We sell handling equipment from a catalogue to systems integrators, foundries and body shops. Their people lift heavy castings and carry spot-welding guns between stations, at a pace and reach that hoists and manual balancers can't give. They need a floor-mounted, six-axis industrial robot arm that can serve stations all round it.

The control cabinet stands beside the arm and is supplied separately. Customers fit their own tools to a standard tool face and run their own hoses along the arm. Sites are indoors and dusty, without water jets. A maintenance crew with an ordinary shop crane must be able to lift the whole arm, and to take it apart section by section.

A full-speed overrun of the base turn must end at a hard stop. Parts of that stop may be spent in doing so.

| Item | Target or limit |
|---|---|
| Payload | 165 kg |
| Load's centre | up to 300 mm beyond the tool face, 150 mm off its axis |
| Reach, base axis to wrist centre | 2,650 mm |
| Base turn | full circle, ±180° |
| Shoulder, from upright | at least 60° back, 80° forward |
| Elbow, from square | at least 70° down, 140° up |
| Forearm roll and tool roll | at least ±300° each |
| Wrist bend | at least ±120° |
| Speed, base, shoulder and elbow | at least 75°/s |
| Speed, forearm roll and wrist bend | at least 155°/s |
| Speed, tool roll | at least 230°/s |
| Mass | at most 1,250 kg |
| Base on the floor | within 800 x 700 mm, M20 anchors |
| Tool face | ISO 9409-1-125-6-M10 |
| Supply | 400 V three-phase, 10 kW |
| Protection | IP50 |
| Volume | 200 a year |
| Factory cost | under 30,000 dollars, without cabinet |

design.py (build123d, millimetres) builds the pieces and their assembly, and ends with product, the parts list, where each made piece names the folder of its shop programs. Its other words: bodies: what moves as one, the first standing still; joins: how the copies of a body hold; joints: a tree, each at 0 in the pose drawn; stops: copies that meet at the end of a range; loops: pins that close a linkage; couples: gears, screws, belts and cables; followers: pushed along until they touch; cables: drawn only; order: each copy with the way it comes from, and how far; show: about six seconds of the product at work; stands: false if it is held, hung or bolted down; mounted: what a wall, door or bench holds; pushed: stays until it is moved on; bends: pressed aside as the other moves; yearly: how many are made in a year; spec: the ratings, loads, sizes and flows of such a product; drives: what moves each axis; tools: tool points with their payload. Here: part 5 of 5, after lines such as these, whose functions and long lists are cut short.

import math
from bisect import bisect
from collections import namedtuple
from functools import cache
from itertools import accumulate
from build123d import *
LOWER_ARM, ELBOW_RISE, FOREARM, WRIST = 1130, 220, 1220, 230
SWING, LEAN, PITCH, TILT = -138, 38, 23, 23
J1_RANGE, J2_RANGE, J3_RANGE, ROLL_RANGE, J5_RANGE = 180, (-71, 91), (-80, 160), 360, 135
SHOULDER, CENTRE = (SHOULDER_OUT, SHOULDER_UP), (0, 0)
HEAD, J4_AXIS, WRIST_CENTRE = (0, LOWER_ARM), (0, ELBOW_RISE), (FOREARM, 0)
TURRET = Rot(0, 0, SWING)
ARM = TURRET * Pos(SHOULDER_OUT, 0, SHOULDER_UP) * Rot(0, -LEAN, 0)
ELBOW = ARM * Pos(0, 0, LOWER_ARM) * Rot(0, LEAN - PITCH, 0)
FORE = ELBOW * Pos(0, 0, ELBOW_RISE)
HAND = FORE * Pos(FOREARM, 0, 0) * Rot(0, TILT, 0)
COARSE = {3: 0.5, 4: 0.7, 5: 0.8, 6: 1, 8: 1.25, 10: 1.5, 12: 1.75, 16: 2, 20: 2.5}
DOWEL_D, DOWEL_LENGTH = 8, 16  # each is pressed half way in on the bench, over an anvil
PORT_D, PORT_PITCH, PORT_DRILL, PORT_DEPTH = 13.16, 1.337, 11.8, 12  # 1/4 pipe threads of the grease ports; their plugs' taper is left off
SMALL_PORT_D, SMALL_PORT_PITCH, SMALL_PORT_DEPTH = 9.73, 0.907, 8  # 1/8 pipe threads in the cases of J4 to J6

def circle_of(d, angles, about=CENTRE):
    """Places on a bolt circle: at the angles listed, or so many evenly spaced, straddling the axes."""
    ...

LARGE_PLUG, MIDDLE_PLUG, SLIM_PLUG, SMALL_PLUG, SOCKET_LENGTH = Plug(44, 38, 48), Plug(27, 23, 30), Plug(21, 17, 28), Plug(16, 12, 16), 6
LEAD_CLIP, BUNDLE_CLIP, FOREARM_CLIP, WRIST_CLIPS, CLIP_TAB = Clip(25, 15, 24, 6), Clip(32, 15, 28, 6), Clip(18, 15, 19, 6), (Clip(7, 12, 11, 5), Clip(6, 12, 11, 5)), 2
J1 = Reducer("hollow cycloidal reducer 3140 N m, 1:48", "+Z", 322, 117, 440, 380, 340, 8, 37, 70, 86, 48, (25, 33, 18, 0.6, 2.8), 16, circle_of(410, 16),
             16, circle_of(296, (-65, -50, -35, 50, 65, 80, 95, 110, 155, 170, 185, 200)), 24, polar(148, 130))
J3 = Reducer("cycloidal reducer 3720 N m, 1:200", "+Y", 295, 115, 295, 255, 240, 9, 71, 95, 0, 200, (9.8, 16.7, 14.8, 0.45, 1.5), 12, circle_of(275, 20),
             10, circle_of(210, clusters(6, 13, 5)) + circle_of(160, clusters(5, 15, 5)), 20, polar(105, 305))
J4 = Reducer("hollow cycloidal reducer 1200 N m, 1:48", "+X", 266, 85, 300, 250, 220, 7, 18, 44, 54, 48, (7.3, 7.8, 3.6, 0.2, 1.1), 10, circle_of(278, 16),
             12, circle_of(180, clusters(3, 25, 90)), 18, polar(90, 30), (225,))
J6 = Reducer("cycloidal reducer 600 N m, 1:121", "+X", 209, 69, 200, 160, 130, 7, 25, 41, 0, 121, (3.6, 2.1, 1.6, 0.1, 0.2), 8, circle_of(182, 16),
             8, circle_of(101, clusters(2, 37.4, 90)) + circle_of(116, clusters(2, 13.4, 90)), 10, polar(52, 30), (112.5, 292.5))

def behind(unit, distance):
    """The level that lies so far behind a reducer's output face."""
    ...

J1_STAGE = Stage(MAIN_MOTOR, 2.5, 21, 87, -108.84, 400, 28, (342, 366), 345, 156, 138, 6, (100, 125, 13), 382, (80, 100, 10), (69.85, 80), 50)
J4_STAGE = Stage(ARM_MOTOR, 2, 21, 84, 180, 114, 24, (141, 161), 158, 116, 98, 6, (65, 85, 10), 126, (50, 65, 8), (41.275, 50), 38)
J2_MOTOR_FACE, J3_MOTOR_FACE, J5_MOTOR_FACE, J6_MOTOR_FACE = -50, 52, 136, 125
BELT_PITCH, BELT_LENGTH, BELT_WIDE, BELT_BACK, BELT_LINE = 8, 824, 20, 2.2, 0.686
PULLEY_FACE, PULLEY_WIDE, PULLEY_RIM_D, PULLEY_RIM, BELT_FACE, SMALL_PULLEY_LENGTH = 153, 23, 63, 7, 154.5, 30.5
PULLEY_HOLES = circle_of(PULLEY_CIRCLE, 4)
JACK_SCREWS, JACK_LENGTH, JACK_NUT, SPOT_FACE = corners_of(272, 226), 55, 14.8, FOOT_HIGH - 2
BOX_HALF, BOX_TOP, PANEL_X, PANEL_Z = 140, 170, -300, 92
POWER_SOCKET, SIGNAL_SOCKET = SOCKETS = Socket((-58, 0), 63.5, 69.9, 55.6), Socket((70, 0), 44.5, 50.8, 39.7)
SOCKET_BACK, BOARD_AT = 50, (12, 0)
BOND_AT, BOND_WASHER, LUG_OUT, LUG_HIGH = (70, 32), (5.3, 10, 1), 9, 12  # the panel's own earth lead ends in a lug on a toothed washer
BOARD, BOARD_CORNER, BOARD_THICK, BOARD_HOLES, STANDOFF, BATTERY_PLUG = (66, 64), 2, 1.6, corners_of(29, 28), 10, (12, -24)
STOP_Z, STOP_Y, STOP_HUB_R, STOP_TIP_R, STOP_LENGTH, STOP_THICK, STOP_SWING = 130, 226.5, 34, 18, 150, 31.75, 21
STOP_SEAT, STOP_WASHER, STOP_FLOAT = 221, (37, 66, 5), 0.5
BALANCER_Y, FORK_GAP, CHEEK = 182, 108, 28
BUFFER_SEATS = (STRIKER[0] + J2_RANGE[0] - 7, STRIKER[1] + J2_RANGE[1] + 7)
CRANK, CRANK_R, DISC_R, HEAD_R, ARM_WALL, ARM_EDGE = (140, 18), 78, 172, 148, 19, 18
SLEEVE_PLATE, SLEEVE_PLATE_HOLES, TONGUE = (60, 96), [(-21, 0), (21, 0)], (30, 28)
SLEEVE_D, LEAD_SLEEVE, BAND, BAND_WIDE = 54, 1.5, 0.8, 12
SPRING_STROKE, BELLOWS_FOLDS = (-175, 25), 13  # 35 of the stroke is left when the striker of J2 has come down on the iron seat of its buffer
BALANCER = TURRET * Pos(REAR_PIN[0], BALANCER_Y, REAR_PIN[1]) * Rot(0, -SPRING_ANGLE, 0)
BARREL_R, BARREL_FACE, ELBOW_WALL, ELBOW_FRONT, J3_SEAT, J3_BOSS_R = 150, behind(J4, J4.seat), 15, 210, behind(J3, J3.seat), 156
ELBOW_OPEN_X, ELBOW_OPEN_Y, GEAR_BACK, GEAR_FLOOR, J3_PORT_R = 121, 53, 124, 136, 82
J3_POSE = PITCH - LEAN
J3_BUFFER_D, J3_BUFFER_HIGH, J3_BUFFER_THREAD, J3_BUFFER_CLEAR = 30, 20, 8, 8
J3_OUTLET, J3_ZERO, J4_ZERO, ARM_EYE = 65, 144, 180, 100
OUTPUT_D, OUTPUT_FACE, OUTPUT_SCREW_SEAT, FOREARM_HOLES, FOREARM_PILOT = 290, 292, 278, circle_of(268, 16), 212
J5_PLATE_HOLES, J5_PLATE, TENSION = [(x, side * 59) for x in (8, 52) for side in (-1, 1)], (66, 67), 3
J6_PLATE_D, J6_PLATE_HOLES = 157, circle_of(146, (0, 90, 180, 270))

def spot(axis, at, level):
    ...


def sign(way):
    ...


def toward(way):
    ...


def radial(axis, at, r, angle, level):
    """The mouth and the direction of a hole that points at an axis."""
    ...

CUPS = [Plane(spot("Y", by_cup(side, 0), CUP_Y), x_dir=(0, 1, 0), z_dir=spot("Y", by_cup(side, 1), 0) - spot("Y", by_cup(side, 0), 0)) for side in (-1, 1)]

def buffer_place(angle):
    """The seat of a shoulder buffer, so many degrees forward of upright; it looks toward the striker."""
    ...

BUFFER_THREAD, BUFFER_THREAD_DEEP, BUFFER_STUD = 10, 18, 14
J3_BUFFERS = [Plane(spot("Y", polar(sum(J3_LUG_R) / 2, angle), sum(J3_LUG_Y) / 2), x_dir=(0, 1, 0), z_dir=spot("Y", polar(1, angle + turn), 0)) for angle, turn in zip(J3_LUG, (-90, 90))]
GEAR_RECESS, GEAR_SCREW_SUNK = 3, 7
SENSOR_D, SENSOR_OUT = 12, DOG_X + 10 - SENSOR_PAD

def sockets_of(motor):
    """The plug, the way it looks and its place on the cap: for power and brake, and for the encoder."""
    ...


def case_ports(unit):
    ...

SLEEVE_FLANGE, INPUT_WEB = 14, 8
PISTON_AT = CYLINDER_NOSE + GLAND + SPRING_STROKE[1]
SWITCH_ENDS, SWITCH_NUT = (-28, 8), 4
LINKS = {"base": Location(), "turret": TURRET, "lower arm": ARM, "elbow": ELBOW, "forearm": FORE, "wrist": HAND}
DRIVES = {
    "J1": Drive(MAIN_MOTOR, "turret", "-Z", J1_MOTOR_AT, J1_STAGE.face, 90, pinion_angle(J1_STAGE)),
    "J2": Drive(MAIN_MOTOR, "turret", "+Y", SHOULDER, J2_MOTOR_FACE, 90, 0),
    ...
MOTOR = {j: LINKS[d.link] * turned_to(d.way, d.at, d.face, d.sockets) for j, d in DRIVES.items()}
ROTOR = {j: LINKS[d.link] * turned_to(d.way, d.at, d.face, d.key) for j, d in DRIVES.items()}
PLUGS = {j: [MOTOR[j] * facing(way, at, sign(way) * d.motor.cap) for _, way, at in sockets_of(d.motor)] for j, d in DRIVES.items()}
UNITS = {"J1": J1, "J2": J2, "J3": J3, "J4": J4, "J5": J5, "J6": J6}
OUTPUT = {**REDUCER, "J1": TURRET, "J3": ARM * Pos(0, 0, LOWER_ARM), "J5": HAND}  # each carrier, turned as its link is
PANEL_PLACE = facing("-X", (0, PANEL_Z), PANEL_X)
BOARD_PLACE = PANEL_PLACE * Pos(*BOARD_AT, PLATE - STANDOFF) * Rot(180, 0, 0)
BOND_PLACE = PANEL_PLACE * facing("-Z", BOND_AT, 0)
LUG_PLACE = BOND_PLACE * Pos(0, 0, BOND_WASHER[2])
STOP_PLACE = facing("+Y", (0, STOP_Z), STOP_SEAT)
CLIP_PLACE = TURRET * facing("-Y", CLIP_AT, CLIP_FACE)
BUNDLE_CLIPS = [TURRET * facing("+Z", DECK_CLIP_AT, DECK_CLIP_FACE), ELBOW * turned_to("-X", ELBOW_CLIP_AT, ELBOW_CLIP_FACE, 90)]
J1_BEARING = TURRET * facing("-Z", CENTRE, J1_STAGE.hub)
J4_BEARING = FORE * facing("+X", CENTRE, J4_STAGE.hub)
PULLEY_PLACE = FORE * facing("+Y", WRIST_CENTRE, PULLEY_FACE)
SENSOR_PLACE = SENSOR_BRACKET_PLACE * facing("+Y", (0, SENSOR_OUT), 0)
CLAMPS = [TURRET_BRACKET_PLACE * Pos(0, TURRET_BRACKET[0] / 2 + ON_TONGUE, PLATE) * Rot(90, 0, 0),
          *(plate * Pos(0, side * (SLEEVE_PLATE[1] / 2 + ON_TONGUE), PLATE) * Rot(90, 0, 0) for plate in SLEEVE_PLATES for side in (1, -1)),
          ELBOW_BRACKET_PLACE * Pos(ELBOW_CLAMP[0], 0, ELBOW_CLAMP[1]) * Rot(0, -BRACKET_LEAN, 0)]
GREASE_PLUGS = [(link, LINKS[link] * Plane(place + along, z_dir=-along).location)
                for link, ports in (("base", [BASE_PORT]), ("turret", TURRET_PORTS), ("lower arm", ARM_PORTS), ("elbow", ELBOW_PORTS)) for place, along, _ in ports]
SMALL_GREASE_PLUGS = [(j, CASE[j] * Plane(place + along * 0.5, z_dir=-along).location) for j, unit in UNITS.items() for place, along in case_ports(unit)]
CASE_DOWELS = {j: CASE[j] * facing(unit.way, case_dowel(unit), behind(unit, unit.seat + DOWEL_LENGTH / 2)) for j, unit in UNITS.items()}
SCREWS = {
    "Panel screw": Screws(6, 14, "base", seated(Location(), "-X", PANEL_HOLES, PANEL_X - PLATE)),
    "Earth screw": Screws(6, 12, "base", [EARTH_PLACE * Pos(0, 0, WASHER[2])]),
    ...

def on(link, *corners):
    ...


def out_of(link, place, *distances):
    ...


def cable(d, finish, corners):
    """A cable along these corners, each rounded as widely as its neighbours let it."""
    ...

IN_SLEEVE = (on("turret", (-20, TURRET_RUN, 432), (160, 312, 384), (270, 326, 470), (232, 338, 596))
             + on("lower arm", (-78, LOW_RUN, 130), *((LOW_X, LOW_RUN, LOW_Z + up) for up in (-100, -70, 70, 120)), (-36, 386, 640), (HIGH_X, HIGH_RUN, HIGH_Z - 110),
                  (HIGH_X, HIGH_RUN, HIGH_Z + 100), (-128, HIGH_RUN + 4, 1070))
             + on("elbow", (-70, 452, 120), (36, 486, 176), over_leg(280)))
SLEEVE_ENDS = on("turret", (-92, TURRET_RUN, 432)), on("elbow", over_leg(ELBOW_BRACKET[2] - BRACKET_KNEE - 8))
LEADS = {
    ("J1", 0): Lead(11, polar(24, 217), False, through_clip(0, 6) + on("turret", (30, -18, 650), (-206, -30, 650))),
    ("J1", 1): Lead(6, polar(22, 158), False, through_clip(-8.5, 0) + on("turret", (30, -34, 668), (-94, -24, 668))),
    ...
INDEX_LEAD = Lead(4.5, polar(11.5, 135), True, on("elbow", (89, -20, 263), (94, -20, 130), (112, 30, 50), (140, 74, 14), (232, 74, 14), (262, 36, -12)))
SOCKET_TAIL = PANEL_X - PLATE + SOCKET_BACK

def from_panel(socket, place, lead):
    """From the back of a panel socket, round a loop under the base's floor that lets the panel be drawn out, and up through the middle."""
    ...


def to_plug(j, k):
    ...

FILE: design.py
# ---------------------------------------------------------------- the product
CREAM, BLACK, SILVER = "#e4dfcd paint", "black paint", "#c4c4cc plastic"
IRON, ALLOY, STEEL, GEAR_STEEL, TOUGH_STEEL = "ductile iron", "aluminium A356", "mild steel S235", "case-hardening steel 16MnCr5", "alloy steel 42CrMo4"
PLATE_STEEL, WEAR_STEEL, PLATE_ALLOY, PULLEY_ALLOY, NYLON, SINTERED_NYLON = "steel C45", "wear steel 450 HB", "aluminium 6061-T6", "aluminium 7075-T6", "PA6", "PA12"
MADE = {  # material, finish, body
    "Base": (IRON, CREAM, "base"), "Turret": (IRON, CREAM, "turret"), "Lower arm": (IRON, CREAM, "lower arm"), "Elbow housing": (IRON, CREAM, "elbow"),
    "Forearm": (ALLOY, CREAM, "forearm"), "Forearm cover": (ALLOY, CREAM, "forearm"), "Wrist housing": (IRON, CREAM, "wrist"),
    "Wrist cover": (STEEL, CREAM, "wrist"), "Tool flange": (TOUGH_STEEL, "blackened steel", "flange"),
    "Connector panel": (STEEL, "zinc steel", "base"), "Battery board": ("FR4", "green plastic", "base"),
    "J1 cable tube": (STEEL, "blackened steel", "base"), "J1 wear bush": (NYLON, "white plastic", "base"),
    "J1 centre gear": (GEAR_STEEL, "steel", "J1 gear"), "J1 pinion": (GEAR_STEEL, "steel", "J1 rotor"), "J1 end washer": (STEEL, "zinc steel", "J1 rotor"),
    "Guard foot": (STEEL, "#8d8d84 paint", "turret"), "Guard wall": (STEEL, "#8d8d84 paint", "turret"),
    "Rear pin": (TOUGH_STEEL, "blackened steel", "turret"), "Crank pin": (TOUGH_STEEL, "blackened steel", "lower arm"), "Pin cap": (STEEL, "blackened steel", "lower arm"),
    "Turret bracket": (STEEL, BLACK, "turret"), "Sleeve plate": (STEEL, BLACK, "lower arm"), "Elbow bracket": (STEEL, BLACK, "elbow"), "Sensor bracket": (STEEL, BLACK, "elbow"),
    "J4 centre gear": (GEAR_STEEL, "steel", "J4 gear"), "J4 pinion": (GEAR_STEEL, "steel", "J4 rotor"), "J4 end washer": (STEEL, "zinc steel", "J4 rotor"),
    "Output plate": (PLATE_STEEL, CREAM, "forearm"), "Index dog": (STEEL, "blackened steel", "forearm"),
    "J4 cable tube": (STEEL, "blackened steel", "forearm"), "J4 wear bush": (NYLON, "white plastic", "forearm"),
    "J5 motor plate": (STEEL, "zinc steel", "forearm"), "Motor pulley": (PULLEY_ALLOY, "aluminium", "J5 rotor"), "Pulley washer": (STEEL, "zinc steel", "J5 rotor"),
    "Wrist pulley": (PULLEY_ALLOY, "aluminium", "J5 pulley"), "J6 motor plate": (PLATE_ALLOY, "aluminium", "wrist"),
    "Stop dog": (WEAR_STEEL, "blackened steel", "stop dog"), "Stop pin": (TOUGH_STEEL, "blackened steel", "base"), "Crush cup": (STEEL, "zinc steel", "base"), "Bottom plate": (STEEL, BLACK, "base"),
    "Crank bush": (TOUGH_STEEL, "blackened steel", "lower arm"), "Belt tensioner": (STEEL, "zinc steel", "forearm"),
    "J5 cable tube": (NYLON, "white plastic", "wrist"), "Lead saddle": (SINTERED_NYLON, "white plastic", "forearm"),
}

MOTOR_KIND = {"J1": ("Main", 1), "J2": ("Main", 2), "J3": ("Main", 3), "J4": ("Arm", 1), "J5": ("Arm", 2), "J6": ("Hand", 1)}
MOTOR_PARTS = {"frame": ("aluminium", "#151515 paint", 0.24), "stator": ("copper", "copper", 0.42), "rotor": ("steel", "steel", 0.22), "brake": ("steel", "zinc steel", 0.11), "encoder": ("PC", "green plastic", 0.009),
               "seal": ("rubber FKM", "brown rubber", 0.001)}
REDUCER_PARTS = {"case": CREAM, "carrier": "steel", "gear train": "steel", "main bearing": "chrome", "input": "steel"}
CARRIES = {"J1": ("base", "turret", "J1 gear"), "J2": ("lower arm", "turret", "J2 rotor"), "J3": ("elbow", "lower arm", "J3 rotor"),
           "J4": ("elbow", "forearm", "J4 gear"), "J5": ("forearm", "wrist", "J5 pulley"), "J6": ("wrist", "flange", "J6 rotor")}  # the bodies of each reducer's case, carrier and input


def copies(name, count):
    return [f"{name}-{k + 1}" for k in range(count)]


def motor_copy(j, part):
    return f"{MOTOR_KIND[j][0]} motor {part}-{MOTOR_KIND[j][1]}"


def plug_copies(j):
    k = int(j[1])
    power = f"Large power plug-{k}" if k <= 3 else f"Middle power plug-{k - 3}" if k <= 5 else "Small power plug-1"
    return [power, f"Angled encoder plug-{k}" if k <= 3 else f"Encoder plug-{k - 3}"]


def point(frame, *at):
    return [round(v, 3) for v in (frame * Pos(*at)).position]


def vector(frame, *way):
    return [round(v, 3) for v in (frame * Pos(*way)).position - frame.position]


def heading(frame, *way):
    return [round(v, 6) for v in ((frame * Pos(*way)).position - frame.position).normalized()]


def thread(male, d, start, end, pitch=None):
    return {"male": male, "d": d, "pitch": pitch or COARSE[d], "from": list(start), "to": list(end)}


def threads_in(way, places, size, top, deep):
    return [thread(False, size, spot(way, at, top), spot(way, at, top - sign(way) * deep)) for at in places]


def bought(name, material, finish, grams, *threads):
    return {"bought": name, "material": material, "finish": finish, "grams": round(grams, 1), **({"threads": list(threads)} if threads else {})}


pieces = {name: {"folder": name.lower().replace(" ", "_"), "material": material, "finish": finish} for name, (material, finish, _) in MADE.items()}
GAS_SPRING = "nitrogen gas spring 34 kN, 140 bar, stroke 200, gas volume 1.2 l, with charging valve, bushed eyes and bellows"
PAINTED_OVER = ("Forearm screw", "J3 carrier screw", "J4 case screw", "J6 case screw", "J2 carrier screw", "Wrist cover screw")
PLATED = ("Panel screw", "Earth screw", "Bond screw", "Socket screw", "Board screw", "Bottom screw", "Cup screw", "Cover screw", "Guard screw")
pieces |= {name: {"bought": f"ISO4762 M{s.size}x{s.length}", "finish": CREAM if name in PAINTED_OVER else "zinc steel" if name in PLATED else "blackened steel"} for name, s in SCREWS.items()}
pieces |= {
    "Power socket": bought("MIL-DTL-5015 wall socket size 40 with cable clamp, keyed, 500 V, 12 contacts of 46 A, 13 of 23 A and 12 of 13 A", "aluminium", "#55583f paint", 380),
    "Signal socket": bought("MIL-DTL-5015 wall socket size 28 with cable clamp, keyed, 37 signal contacts", "aluminium", "#55583f paint", 170),
    "Bond washer": bought("DIN 6798 serrated lock washer A 5.3", "steel", "zinc steel", 0.3), "Earth lug": bought("crimp ring lug M5 for 4 mm2, angled 90 degrees", "copper", "copper", 2),
    "Case dowel": {"bought": f"ISO2338 {DOWEL_D}x{DOWEL_LENGTH}"},
    "Forearm washer": bought("DIN 7349 washer 10.5 x 25 x 4, hardened", "steel", CREAM, 13),
    "Stop washer": bought("ISO 7089 washer 37 x 66 x 5, 300 HV", "steel", "blackened steel", 92),
    **{name: bought(f"DIN 3016 rubber-lined clip {clip.d} x {clip.wide}", "steel", "zinc steel", grams) for name, clip, grams in (
        ("Lead clip", LEAD_CLIP, 18), ("Bundle clip", BUNDLE_CLIP, 22), ("Forearm clip", FOREARM_CLIP, 14), ("Wrist power clip", WRIST_CLIPS[0], 5), ("Wrist encoder clip", WRIST_CLIPS[1], 5))},
    "Cable star": bought("slit cable star for a 54 dress-pack sleeve, nine ways", "rubber NBR", "#c4c4cc rubber", 32),
    "J1 grommet": bought("slit multi-cable dust grommet 80 x 20, closed-cell EPDM foam", "foam", "black rubber", 12),
    "Forearm grommet": bought("slit two-cable dust grommet 42 x 44 x 10, closed-cell EPDM foam", "foam", "black rubber", 3),
    "Standoff": {"bought": f"STANDOFF M3x{STANDOFF}"},
    "Jack screw": {"bought": f"ISO4017 M16x{JACK_LENGTH}", "finish": "zinc steel"}, "Jack nut": {"bought": "ISO4032 M16", "finish": "zinc steel"},
    "Earth washer": {"bought": "ISO7089 M6", "finish": "zinc steel"}, "J5 plate washer": {"bought": "ISO7089 M6", "finish": "zinc steel"},
    "Dowel": {"bought": f"ISO2338 {DOWEL_D}x{DOWEL_LENGTH}"},
    "J1 bearing outer ring": bought("ball bearing 6820, 100 x 125 x 13", "steel", "steel", 160), "J1 bearing inner ring": bought("ball bearing 6820, 100 x 125 x 13", "steel", "steel", 160),
    "J4 bearing outer ring": bought("ball bearing 6813, 65 x 85 x 10", "steel", "steel", 65), "J4 bearing inner ring": bought("ball bearing 6813, 65 x 85 x 10", "steel", "steel", 65),
    "J1 tube seal": bought("FKM lip seal 80 x 100 x 10", "rubber FKM", "brown rubber", 40), "J4 tube seal": bought("FKM lip seal 50 x 65 x 8", "rubber FKM", "brown rubber", 18),
    "Input seal": bought("FKM lip seal 48 x 62 x 8", "rubber FKM", "brown rubber", 16),
    "Edge trim": bought("edge protector clip profile for 2 mm sheet", "rubber EPDM", "black rubber", 20),
    "Grommet strip": bought("grommet strip for 5 mm plate", "rubber EPDM", "black rubber", 6),
    "Shoulder buffer": bought("urethane stud buffer 40 x 22, M10", "TPU", "black rubber", 60, thread(True, BUFFER_THREAD, (0, 0, 0), (0, 0, -BUFFER_STUD))),
    "Elbow buffer": bought("urethane stud buffer 30 x 20, M8", "TPU", "black rubber", 32, thread(True, J3_BUFFER_THREAD, (0, 0, 0), (0, 0, -BUFFER_STUD))),
    "Gas spring rod": bought(GAS_SPRING, "steel", "chrome", 9000), "Gas spring cylinder": bought(GAS_SPRING, "steel", "#1c1c1c paint", 14000),
    "Bellows": bought(GAS_SPRING, "rubber CR", "black rubber", 250), "Bellows band": bought(GAS_SPRING, "stainless steel", "stainless steel", 15),
    "Grease nipple": bought("DIN 71412 grease nipple M6", "steel", "zinc steel", 4, thread(True, 6, (0, 0, 0), (0, 0, -6))),
    "Crank nipple": bought("DIN 71412 grease nipple M10", "steel", "zinc steel", 9, thread(True, 10, (0, 0, 0), (0, 0, -6))),
    "Small grease plug": bought("DIN 906 taper plug R1/8", "steel", "zinc steel", 3, thread(True, SMALL_PORT_D, (0, 0, 0), (0, 0, 1 - SMALL_PORT_DEPTH), SMALL_PORT_PITCH)),
    "Grease plug": bought("DIN 906 taper plug R1/4", "steel", "zinc steel", 9, thread(True, PORT_D, (0, 0, 0), (0, 0, -10), PORT_PITCH)),
    "Sleeve clamp": bought("DIN 3017 worm-drive hose clamp 50-70", "stainless steel", "stainless steel", 25),
    "Index switch": bought("inductive proximity switch M12, 24 V PNP, 8 mm", "brass", "blackened steel", 25, thread(True, SENSOR_D, *((0, 0, z) for z in SWITCH_ENDS), 1)),
    "Switch nut": bought("thin lock nut M12 x 1", "brass", "blackened steel", 4, thread(False, SENSOR_D, (0, 0, 0), (0, 0, SWITCH_NUT), 1)),
    "Belt": bought(f"toothed belt HTD {BELT_LENGTH}-8M-{BELT_WIDE}", "rubber CR", "black rubber", 90),
    **{name: bought(sold_as, "zinc", "#202020 paint", grams, thread(False, plug.thread, (0, 0, 0), (0, 0, SOCKET_LENGTH), 1)) for name, sold_as, plug, grams in (
        ("Large power plug", "keyed motor plug size 24, 4 poles of 46 A and 2 for the brake, 500 V", LARGE_PLUG, 170),
        ("Middle power plug", "keyed motor plug M23, 6 poles, 630 V 30 A", MIDDLE_PLUG, 60), ("Small power plug", "keyed motor plug M17, 6 poles, 630 V 20 A", SLIM_PLUG, 35),
        ("Encoder plug", "keyed signal plug M12, 8 poles, 30 V 2 A", SMALL_PLUG, 12), ("Angled encoder plug", "keyed angled signal plug M12, 8 poles, 30 V 2 A", SMALL_PLUG, 18))},
}
bodies = {name: [] for name in (*LINKS, "flange", "spring rod", "spring cylinder", "stop dog", "J1 gear", "J4 gear", "J5 pulley", *(j + " rotor" for j in DRIVES))}
for name, (_, _, carried_by) in MADE.items():
    bodies[carried_by] += copies(name, 2 if name in ("Sleeve plate", "Crush cup") else 1)
for name, s in SCREWS.items():
    bodies[s.body] += copies(name, len(s.places))
for j, drive in DRIVES.items():
    motor, unit, (case_body, carrier_body, input_body) = drive.motor, UNITS[j], CARRIES[j]
    for part, (material, finish, share) in MOTOR_PARTS.items():
        pieces[f"{MOTOR_KIND[j][0]} motor {part}"] = bought(motor.name, material, finish, share * motor.grams)
        bodies[j + " rotor" if part == "rotor" else drive.link].append(motor_copy(j, part))
    pieces[f"{MOTOR_KIND[j][0]} motor rotor"]["threads"] = threads_in("+Z", [CENTRE], motor.end_screw, motor.reach, 2.5 * motor.end_screw)
    pieces[f"{MOTOR_KIND[j][0]} motor frame"]["threads"] = [thread(True, plug.thread, *(spot(way, at, sign(way) * (motor.cap + k)) for k in (0, SOCKET_LENGTH)), 1) for plug, way, at in sockets_of(motor)]
    pieces |= {f"{j} reducer {part}": bought(unit.name, "steel", finish, 1000 * mass) for (part, finish), mass in zip(REDUCER_PARTS.items(), unit.kilograms)}
    pieces[f"{j} reducer O-ring"] = bought(unit.name, "rubber NBR", "black rubber", unit.body / 36)
    pieces[f"{j} reducer seal"] = bought(unit.name, "rubber NBR", "black rubber", unit.carrier / 3)
    if unit.ports:
        pieces[f"{j} reducer case"]["threads"] = [thread(False, SMALL_PORT_D, place, place + along * SMALL_PORT_DEPTH, SMALL_PORT_PITCH) for place, along in case_ports(unit)]
    pieces[f"{j} reducer carrier"]["threads"] = threads_in(unit.way, unit.holes, unit.screw, unit.face, unit.grip + 1.5)
    bodies[drive.link] += plug_copies(j)
    bodies[case_body] += [f"{j} reducer case-1", f"{j} reducer O-ring-1", f"{j} reducer seal-1", f"Case dowel-{j[1]}"]
    bodies[carrier_body] += [f"{j} reducer carrier-1", f"{j} reducer gear train-1", *copies(f"{j} reducer main bearing", 2), f"Dowel-{j[1]}"]
    bodies[input_body].append(f"{j} reducer input-1")
pieces["Base"]["threads"] = threads_in("+Z", JACK_SCREWS, 16, SPOT_FACE, SPOT_FACE)
pieces["J1 reducer input"]["threads"] = threads_in("+Z", circle_of(J1_STAGE.circle, 6), J1_STAGE.screw, J1_STAGE.seat, SLEEVE_FLANGE)
pieces["J4 reducer input"]["threads"] = threads_in("-X", circle_of(J4_STAGE.circle, 6), J4_STAGE.screw, J4_STAGE.seat, SLEEVE_FLANGE)
pieces["J5 reducer input"]["threads"] = threads_in("+Y", PULLEY_HOLES, 5, PULLEY_FACE + GEAR_RECESS, SLEEVE_FLANGE)
pieces["J6 reducer case"]["threads"] += threads_in("-X", J6_PLATE_HOLES, 5, behind(J6, J6.length), 12)
bodies["turret"] += ["J1 bearing outer ring-1", "J1 tube seal-1", "Edge trim-1", *copies("Shoulder buffer", 2), "Input seal-1", "Grease nipple-1", "Sleeve clamp-1", "Grommet strip-1",
                     "Lead clip-1", "Bundle clip-1", "Cable star-1"]
bodies["lower arm"] += [*copies("Sleeve clamp", 5)[1:], *copies("Cable star", 5)[1:], "Crank nipple-1"]
bodies["elbow"] += ["J4 bearing outer ring-1", "J4 tube seal-1", *copies("Elbow buffer", 2), "Input seal-2", "Sleeve clamp-6", "Cable star-6", "Bundle clip-2", "Index switch-1", "Switch nut-1"]
bodies["forearm"] += ["Belt-1", *copies("J5 plate washer", len(J5_PLATE_HOLES)), *copies("Forearm washer", len(FOREARM_HOLES)), "Dowel-7", "Forearm clip-1", "Forearm grommet-1"]
bodies["wrist"] += ["Wrist power clip-1", "Wrist encoder clip-1"]
for name, (j, _) in zip(copies("Small grease plug", len(SMALL_GREASE_PLUGS)), SMALL_GREASE_PLUGS):
    bodies[CARRIES[j][0]].append(name)
for name, (link, _) in zip(copies("Grease plug", len(GREASE_PLUGS)), GREASE_PLUGS):
    bodies[link].append(name)
bodies["J1 gear"] += ["J1 bearing inner ring-1"]
bodies["J4 gear"] += ["J4 bearing inner ring-1"]
bodies["spring rod"] += ["Gas spring rod-1", "Bellows-1"]
bodies["spring cylinder"] += ["Gas spring cylinder-1", "Bellows band-1"]

X, Y, Z = (1, 0, 0), (0, 1, 0), (0, 0, 1)
MINUS_X, MINUS_Y, MINUS_Z = (-1, 0, 0), (0, -1, 0), (0, 0, -1)


def hinge(name, on, moves, frame, at, axis, span=None, pose=0):
    return {"name": name, "type": "hinge", "on": on, "moves": moves, "at": point(frame, *at), "axis": heading(frame, *axis), **({"range": [v - pose for v in span]} if span else {})}


joints = [
    hinge("J1", "base", "turret", TURRET, (0, 0, J1.face), Z, (-J1_RANGE, J1_RANGE), SWING),
    hinge("J2", "turret", "lower arm", ARM, (0, 0, 0), Y, J2_RANGE, -LEAN),
    hinge("J3", "lower arm", "elbow", ELBOW, (0, J3_SEAT, 0), MINUS_Y, J3_RANGE, J3_POSE),
    hinge("J4", "elbow", "forearm", FORE, (J4.face, 0, 0), X, (-ROLL_RANGE, ROLL_RANGE)),
    hinge("J5", "forearm", "wrist", HAND, (0, 0, 0), MINUS_Y, (-J5_RANGE, J5_RANGE), -TILT),
    hinge("J6", "wrist", "flange", HAND, (J6.face, 0, 0), X, (-ROLL_RANGE, ROLL_RANGE)),
    hinge("J1 gear", "turret", "J1 gear", TURRET, (0, 0, J1_STAGE.seat), Z),
    hinge("J4 gear", "elbow", "J4 gear", FORE, (J4_STAGE.seat, 0, 0), X),
    hinge("J5 pulley", "forearm", "J5 pulley", PULLEY_PLACE, (0, 0, 0), Z),
    *[hinge(j + " rotor", drive.link, j + " rotor", ROTOR[j], (0, 0, 0), MINUS_Z if j == "J1" else Z) for j, drive in DRIVES.items()],
    hinge("spring swing", "turret", "spring rod", BALANCER, (0, 0, 0), Y),
    hinge("J1 stop", "base", "stop dog", STOP_PLACE, (0, 0, STOP_Y - STOP_SEAT), Z, (-STOP_SWING, STOP_SWING), STOP_SWING),
    {"name": "spring stroke", "type": "slide", "on": "spring rod", "moves": "spring cylinder", "at": point(BALANCER, PISTON_AT, 0, 0), "axis": heading(BALANCER, *X), "range": list(SPRING_STROKE)},
]
# The reducers' teeth and lobes aren't drawn, and their gear trains ride on the carriers
couples = [
    *[{"follows": CARRIES[j][2], "drive": j, "ratio": way * UNITS[j].ratio, "between": [f"{j} reducer input-1", f"{j} reducer {'case' if j == 'J2' else 'gear train'}-1"], "unit": True}
      for j, way in (("J1", 1), ("J2", -1), ("J3", 1), ("J4", 1), ("J5", -1), ("J6", 1))],
    *[{"follows": j + " rotor", "drive": j + " gear", "ratio": -stage.wheel / stage.pinion, "between": [j + " pinion-1", j + " centre gear-1"]} for j, stage in (("J1", J1_STAGE), ("J4", J4_STAGE))],
    {"follows": "J5 rotor", "drive": "J5 pulley", "between": ["Motor pulley-1", "Wrist pulley-1"], "belt": "Belt-1"},
]

# At the joint: the motor's torque (three times as much at peak) through the whole ratio at 85%, and no more than the reducer bears (2.5 times its rating at peak).
# Of the 9000 N m that arm and payload put on J2 at most, the gas spring leaves the drive 4700 or less, wherever the arm stands.
RATINGS = {"J1": (3100, 7800, 90), "J2": (4900, 12200, 86), "J3": (3700, 9300, 90), "J4": (1040, 3000, 182), "J5": (1050, 2700, 175), "J6": (490, 1470, 265)}
drives = [{"joint": j, "by": [motor_copy(j, "stator"), motor_copy(j, "rotor")], "rated": rated, "peak": peak, "speed": speed, "brake": True} for j, (rated, peak, speed) in RATINGS.items()]

joins = [
    *[[standoff_copy, "Connector panel-1", "press"] for standoff_copy in copies("Standoff", 4)],
    *[[f"Dowel-{j[1]}", f"{j} reducer carrier-1", "press"] for j in UNITS],
    *[[f"Case dowel-{j[1]}", f"{j} reducer case-1", "press"] for j in UNITS],
    ["Dowel-7", "Output plate-1", "press"], ["J1 grommet-1", "Base-1", "press"], ["Forearm grommet-1", "Forearm-1", "press"],
    *[[clamp, star, "clamp"] for clamp, star in zip(copies("Sleeve clamp", 6), copies("Cable star", 6))],
    *[join for j, housing in (("J1", "Turret-1"), ("J4", "Elbow housing-1")) for join in (
        [f"{j} wear bush-1", f"{j} cable tube-1", "snap"], [f"{j} bearing inner ring-1", f"{j} centre gear-1", "press"], [f"{j} tube seal-1", housing, "press"])],
    ["Input seal-1", "Turret-1", "press"], ["Input seal-2", "Elbow housing-1", "press"],
    ["Guard wall-1", "Guard foot-1", "weld"], ["Edge trim-1", "Guard wall-1", "clamp"], ["Bellows-1", "Gas spring rod-1", "press"], ["Bellows band-1", "Gas spring cylinder-1", "crimp"],
    *[[clamp, plate, "clamp"] for clamp, plate in zip(copies("Sleeve clamp", 6), ("Turret bracket-1", "Sleeve plate-1", "Sleeve plate-1", "Sleeve plate-2", "Sleeve plate-2", "Elbow bracket-1"))],
]


def put(names, frame, way, travel):
    return {"put": [names] if isinstance(names, str) else names, "from": heading(frame, *way), "travel": travel}


def screw_in(name):
    s = SCREWS[name]
    return put(copies(name, len(s.places)), s.places[0], Z, s.length + 10)


def group(name, first, *steps):
    return {"group": name, "steps": [{"put": [first] if isinstance(first, str) else first}, *steps]}


def reducer(j, with_input):
    parts = [f"{j} reducer {part}-1" for part in ("case", "carrier", "gear train", "O-ring", "seal", *["input"] * with_input)]
    return parts + copies(f"{j} reducer main bearing", 2)


def dowels_in(j):
    """Into the loose reducer: the anvil stands under the back of the carrier, then under the case's flange."""
    return [put(f"Dowel-{j[1]}", OUTPUT[j], toward(UNITS[j].way), 40), put(f"Case dowel-{j[1]}", CASE_DOWELS[j], MINUS_Z, 80)]


def reducer_group(j, with_input, *steps):
    return group(j + " reducer", reducer(j, with_input), *dowels_in(j), *steps)


def small_plugs_in(j):
    return [put(name, place, Z, 25) for name, (axis, place) in zip(copies("Small grease plug", len(SMALL_GREASE_PLUGS)), SMALL_GREASE_PLUGS) if axis == j]


def plugs_on(j):
    return [put(name, place, Z, 10) for name, place in zip(plug_copies(j), PLUGS[j])]


def plugs_through(j, frame, *moves):
    """Plugs that are mated inside a link, through one of its openings."""
    return [{"put": [name], "path": [vector(frame, *move) for move in moves]} for name in plug_copies(j)]


def motor_group(j, *on_shaft):
    """A motor with what its shaft carries, and with its plugs if they stay outside."""
    return group(j + " motor", [motor_copy(j, part) for part in MOTOR_PARTS], *plugs_on(j) * (j != "J6"),
                 *[put(name, MOTOR[j], Z, DRIVES[j].motor.reach) for name in on_shaft], {**screw_in(j + " end screw"), "travel": 150})


def motor_in(j, travel):
    return [put(f"@{j} motor", MOTOR[j], MINUS_Z, travel), screw_in(j + " motor screw")]


def clamp_on(k, way):
    return [put(f"{name}-{k}", CLAMPS[k - 1], way, TONGUE[1]) for name in ("Sleeve clamp", "Cable star")]


def grease_plugs_in(body):
    return [put(name, place, Z, 15) for name, (link, place) in zip(copies("Grease plug", len(GREASE_PLUGS)), GREASE_PLUGS) if link == body]


def bearing_on(j, place):
    return put([f"{j} bearing outer ring-1", f"{j} bearing inner ring-1"], place, MINUS_Z, 20)


WORLD = Location()
order = [
    {"put": ["Base-1"]},
    *[step for screw, nut in zip(copies("Jack screw", len(JACK_SCREWS)), copies("Jack nut", len(JACK_SCREWS)))
      for step in (group(screw, screw, put(nut, WORLD, MINUS_Z, JACK_LENGTH + 5)), put("@" + screw, WORLD, Z, 45))], *grease_plugs_in("base"),
    group("panel", "Connector panel-1", put(copies("Standoff", 4), PANEL_PLACE, Z, 15), put(["Power socket-1", "Signal socket-1"], PANEL_PLACE, Z, SOCKET_BACK + 5), screw_in("Socket screw"),
          put("Bond washer-1", BOND_PLACE, Z, 60), put("Earth lug-1", BOND_PLACE, Z, 60), screw_in("Bond screw"), put("Battery board-1", BOARD_PLACE, Z, 20), screw_in("Board screw")),
    put("@panel", WORLD, MINUS_X, 110), screw_in("Panel screw"), put("Earth washer-1", WORLD, MINUS_X, 50), screw_in("Earth screw"),
    put("J1 cable tube-1", WORLD, Z, 100), screw_in("J1 tube screw"),
    *[step for k, cup in enumerate(CUPS, 1) for step in (put(f"Crush cup-{k}", cup.location, MINUS_Z, 30), put(f"Cup screw-{k}", cup.location, MINUS_Z, 90))],
    put("Stop washer-1", WORLD, Y, 80), put("Stop dog-1", WORLD, Y, 80), put("Stop pin-1", WORLD, Y, 120), screw_in("Stop screw"),
    reducer_group("J1", True), put("@J1 reducer", WORLD, Z, 230), screw_in("J1 case screw"),
    group("J1 gear", "J1 centre gear-1", bearing_on("J1", J1_BEARING)), put("@J1 gear", WORLD, Z, 90), screw_in("J1 gear screw"),
    group("turret", "Turret-1", put("J1 tube seal-1", WORLD, MINUS_Z, 130), put("Input seal-1", TURRET, Y, 110), *grease_plugs_in("turret"),
          *[put(f"Shoulder buffer-{k + 1}", TURRET * buffer_place(angle).location, Z, 20) for k, angle in enumerate(BUFFER_SEATS)]),
    put("@turret", WORLD, Z, 160), screw_in("J1 carrier screw"), put("Lead clip-1", CLIP_PLACE, Z, 10), screw_in("Clip screw"), put("J1 wear bush-1", WORLD, Z, 20),
    put("Bundle clip-1", WORLD, Z, 30), screw_in("Deck clip screw"),
    motor_group("J1", "J1 pinion-1", "J1 end washer-1"), *motor_in("J1", 90),
    group("guard", "Guard foot-1", put("Guard wall-1", WORLD, Z, 20), put("Edge trim-1", WORLD, Z, 15)), put("@guard", WORLD, Z, 40), screw_in("Guard screw"),
    reducer_group("J2", False),
    group("lower arm", "Lower arm-1", *grease_plugs_in("lower arm"), put("Crank bush-1", ARM, Y, 190),
          put("@J2 reducer", ARM, MINUS_Y, 100), screw_in("J2 case screw")),
    put("@lower arm", ARM, Y, 100), screw_in("J2 carrier screw"),
    motor_group("J2", "J2 reducer input-1"), *motor_in("J2", 100),
    put(["Gas spring rod-1", "Gas spring cylinder-1", "Bellows-1", "Bellows band-1"], TURRET, MINUS_X, 800),  # it is pinned empty, and charged once the arm is whole
    group("crank pin", "Crank pin-1", put("Pin cap-1", ARM, Y, 20), screw_in("Crank pin screw"), put("Crank nipple-1", ARM, Y, 25)), put("@crank pin", ARM, Y, 190), screw_in("Cap screw"),
    put("Rear pin-1", TURRET, MINUS_Y, 160), screw_in("Rear pin screw"), put("Grease nipple-1", TURRET, Y, 25),
    group("J4 gear", "J4 centre gear-1", bearing_on("J4", J4_BEARING)),
    reducer_group("J3", False), reducer_group("J4", True, put("@J4 gear", FORE, MINUS_X, 20), screw_in("J4 gear screw"), *small_plugs_in("J4")),
    motor_group("J3", "J3 reducer input-1"), motor_group("J4", "J4 pinion-1", "J4 end washer-1"),
    group("elbow", "Elbow housing-1", put("Input seal-2", ELBOW, Y, 140), *grease_plugs_in("elbow"),
          *[put(name, ELBOW * seat.location, Z, 20) for name, seat in zip(copies("Elbow buffer", 2), J3_BUFFERS)], put("J4 tube seal-1", FORE, X, 120),
          put("@J3 reducer", ELBOW, Y, 70), screw_in("J3 case screw"), put("@J4 reducer", FORE, X, 110), screw_in("J4 case screw"),
          *motor_in("J4", 70), *motor_in("J3", 220), put("Elbow bracket-1", ELBOW, Y, 20), screw_in("Elbow bracket screw")),
    put("@elbow", ELBOW, MINUS_Y, 80), screw_in("J3 carrier screw"),
    group("output plate", "Output plate-1", put("Dowel-7", FORE, X, 20)), put("@output plate", FORE, X, 30), screw_in("J4 carrier screw"),
    group("J4 tube", "J4 cable tube-1", put("J4 wear bush-1", FORE, MINUS_X, 20)), put("@J4 tube", FORE, X, 210), screw_in("J4 tube screw"),
    put("Index dog-1", SCREWS["Dog screw"].places[0], Z, 20), screw_in("Dog screw"),
    put("Forearm-1", FORE, X, 30),
    *[{"put": [name], "path": [vector(FORE, 50, 0, 0), vector(FORE, 0, *at)]}
      for kind in ("Forearm washer", "Forearm screw") for name, at in zip(copies(kind, len(FOREARM_HOLES)), FOREARM_HOLES)],
    group("index", "Sensor bracket-1", put("Index switch-1", SENSOR_PLACE, MINUS_Z, 15), put("Switch nut-1", SENSOR_PLACE, Z, 10)), put("@index", FORE, X, 30), screw_in("Sensor bracket screw"),
    reducer_group("J5", True), put("@J5 reducer", FORE, MINUS_Y, 100), screw_in("J5 case screw"), *small_plugs_in("J5"), put("Wrist pulley-1", FORE, Y, 30), screw_in("Pulley screw"),
    group("J5 motor", [motor_copy("J5", part) for part in MOTOR_PARTS], put("J5 motor plate-1", FORE, Y, 50), screw_in("J5 motor screw"), put("Motor pulley-1", FORE, Y, 40)),
    # The belt goes on slack; the eccentric is turned until it is tight, and only then is the plate screwed down.
    put("@J5 motor", FORE, Y, 220), *plugs_through("J5", FORE, (-100, 0, 0), (0, 220, 0)), put("Belt-1", FORE, Y, 40), put("Pulley washer-1", FORE, Y, 10), screw_in("J5 end screw"),
    put("Belt tensioner-1", FORE, Y, 50), screw_in("Tensioner screw"), put(copies("J5 plate washer", len(J5_PLATE_HOLES)), FORE, Y, 30), screw_in("J5 plate screw"),
    put("Forearm grommet-1", FORE, Y, 45), put("Lead saddle-1", FORE, Y, 45), screw_in("Saddle screw"),
    put("J5 cable tube-1", HAND, MINUS_Y, 130), put("Wrist housing-1", HAND, MINUS_Y, 50), screw_in("J5 carrier screw"),
    put(["Wrist power clip-1", "Wrist encoder clip-1"], HAND, MINUS_Y, 160), screw_in("Wrist clip screw"),  # the J6 leads are threaded with their plugs on, while the wrist is still empty
    motor_group("J6", "J6 reducer input-1"),
    group("J6 drive", reducer("J6", False), *dowels_in("J6"), *small_plugs_in("J6"), put("J6 motor plate-1", HAND, MINUS_X, 20), screw_in("J6 plate screw"), *motor_in("J6", 80)),
    put("@J6 drive", HAND, X, 260), screw_in("J6 case screw"), *plugs_through("J6", HAND, (0, -10, 0), (10, 0, 0), (0, -80, 0)),
    put("Tool flange-1", HAND, X, 20), screw_in("J6 carrier screw"),
    group("turret bracket", "Turret bracket-1", {"put": ["Grommet strip-1"], "in_place": "wound"}),  # it is clipped on round the opening's edge
    put("@turret bracket", TURRET, Y, 20), screw_in("Turret bracket screw"), put(copies("Sleeve plate", 2), ARM, Y, 20), screw_in("Sleeve plate screw"),
    *[step for k, way in enumerate((MINUS_Z, MINUS_Z, Z, MINUS_Z, Z, Z), 1) for step in clamp_on(k, way)],
    put("Bundle clip-2", BUNDLE_CLIPS[1], Z, 30), screw_in("Elbow clip screw"), {"put": ["Forearm clip-1"], "path": [vector(FORE, 0, 20, 0), vector(FORE, 20, 0, -10), vector(FORE, 0, 260, 0)]},
    {**screw_in("Forearm clip screw"), "travel": 290}, put("J1 grommet-1", WORLD, MINUS_Z, 180), put("Bottom plate-1", WORLD, MINUS_Z, 30), screw_in("Bottom screw"),
    put("Wrist cover-1", HAND, MINUS_Y, 20), screw_in("Wrist cover screw"), put("Forearm cover-1", FORE, Y, 30), screw_in("Cover screw"),
]

motor_leads = {(j, k): cable(lead.d, "black rubber", to_plug(j, k)) for (j, k), lead in LEADS.items()}

# Supply rails, all but the last from the cabinet, which is left out; the cables end at the two sockets in the base.
#   400 V three-phase, 16 A (10 kVA), through two contactors in series to six servo drives; the two-channel stop button drops both contactors and the brake rail.
#   24 V, 8 A, for the six brakes, one relay output each; 24 V, 20 mA, for the index switch; 5 V, 1 A, for the encoders;
#   3.6 V, 0.3 mA, from the cell on the battery board, which keeps the encoders' turn counts.
# Power socket: J1, J2, J3 on drives of 17 A and 45 A peak, each through 46 A contacts by 4 x 2.5 + 2 x 0.5 mm2 (11 across) to a 46 A plug; J4, J5 on drives of 7 A and 21 A peak,
#   through 23 A contacts by 4 x 1 + 2 x 0.5 mm2 (9 across) to 30 A plugs; J6 on one of 5 A and 15 A peak, through 23 A contacts by 4 x 0.75 + 2 x 0.25 mm2 (7 across) to a 20 A plug.
#   The cores are thin-walled: four are the phases and earth, the pair is the brake. Each drive has its fuses in the cabinet, and gives its peak for two seconds at most.
#   The earth cores bond the links that carry motors; the cabinet's earth lead goes under the earth screw. One more earth contact bonds the panel, also when that is drawn out.
# Signal socket: each encoder to its drive's feedback input by three screened pairs (5 V, data, battery; 6 across); the index switch to a digital input by three cores;
#   the battery board's two wires are spliced to the six battery pairs in the socket's tail. There is no fan.
cables = [
    *motor_leads.values(),
    cable(INDEX_LEAD.d, "black rubber", from_panel(1, 0, INDEX_LEAD) + out_of("elbow", SENSOR_PLACE, SWITCH_ENDS[0] - 34, SWITCH_ENDS[0])),
    *[cable(1.6, finish, out_of("base", BOARD_PLACE * Pos(BATTERY_PLUG[0] + dx, BATTERY_PLUG[1]), 8, 62) + on("base", (SOCKET_TAIL + 24, SIGNAL_SOCKET.at[0] + dx, PANEL_Z), (SOCKET_TAIL, SIGNAL_SOCKET.at[0] + dx, PANEL_Z)))
      for finish, dx in (("red plastic", -1.25), ("black plastic", 1.25))],
    cable(4, "#8fb52a plastic", on("base", *((SOCKET_TAIL + x, POWER_SOCKET.at[0], PANEL_Z - 22) for x in (0, 30))) + out_of("base", LUG_PLACE * Pos(-LUG_OUT, 0, 0), 74, LUG_HIGH)),
    cable(SLEEVE_D, SILVER, SLEEVE_ENDS[0] + IN_SLEEVE + SLEEVE_ENDS[1]),
    *[{"d": lead["d"] + 2 * LEAD_SLEEVE, "finish": SILVER, "through": lead["through"][-5:]} for (j, _), lead in motor_leads.items() if j == "J3"],  # sleeved where they hang outside
]

product = {
    "name": "Six-axis industrial robot arm, 165 kg",
    "yearly": 200,
    "pieces": pieces, "bodies": bodies, "joins": joins, "joints": joints, "couples": couples, "drives": drives,
    "loops": [{"between": ["spring cylinder", "lower arm"], "at": point(ARM, CRANK[0], BALANCER_Y, CRANK[1]), "axis": heading(ARM, *Y)}],
    "followers": [{"joint": "J1 stop", "between": ["Stop dog-1", "Turret-1"], "pushed": True}],
    "stops": [{"joint": "J1 stop", "at": end, "between": ["Stop dog-1", cup]} for end, cup in zip((-2 * STOP_SWING, 0), copies("Crush cup", 2))],
    "bends": [["Bellows-1", "Gas spring cylinder-1"], ["Bellows-1", "Bellows band-1"]],  # the bellows is fast to rod and cylinder, and folds up as they close
    "tools": [{"on": "Tool flange-1", "at": point(HAND, WRIST, 0, 0), "payload_kg": 165}],
    "cables": cables, "order": order,
    "show": [{"move": {"J2": 72, "J3": -12, "J5": -6}, "seconds": 1.2},
             {"move": {"J2": 30, "J3": 10, "J5": -60, "J6": 90}, "seconds": 0.8},
             {"move": {"J1": 182, "J4": 180, "J5": 60, "J6": -180}, "seconds": 2.4},
             {"move": {"J2": 75, "J3": 5, "J5": 68}, "seconds": 0.9},
             {"move": {"J1": 0, "J2": 0, "J3": 0, "J4": 0, "J5": 0, "J6": 0}, "seconds": 2.4}],
    "stands": False, "mounted": ["Base-1"],
    "spec": {"grams": 1100000, "volts": 400, "watts": 10000, "ip": 50, "mates": [["Tool flange-1", "PCD 125"]],
             "flows": [{"of": "grease", "bar": 1.5, "in": point(ELBOW, 0, J3_MOTOR_FACE + 20, -J3_PORT_R), "out": point(ARM, *radial("Y", HEAD, HEAD_R - 20, J3_OUTLET, J3.face + 17)[0]), "bore": 6}]},
}
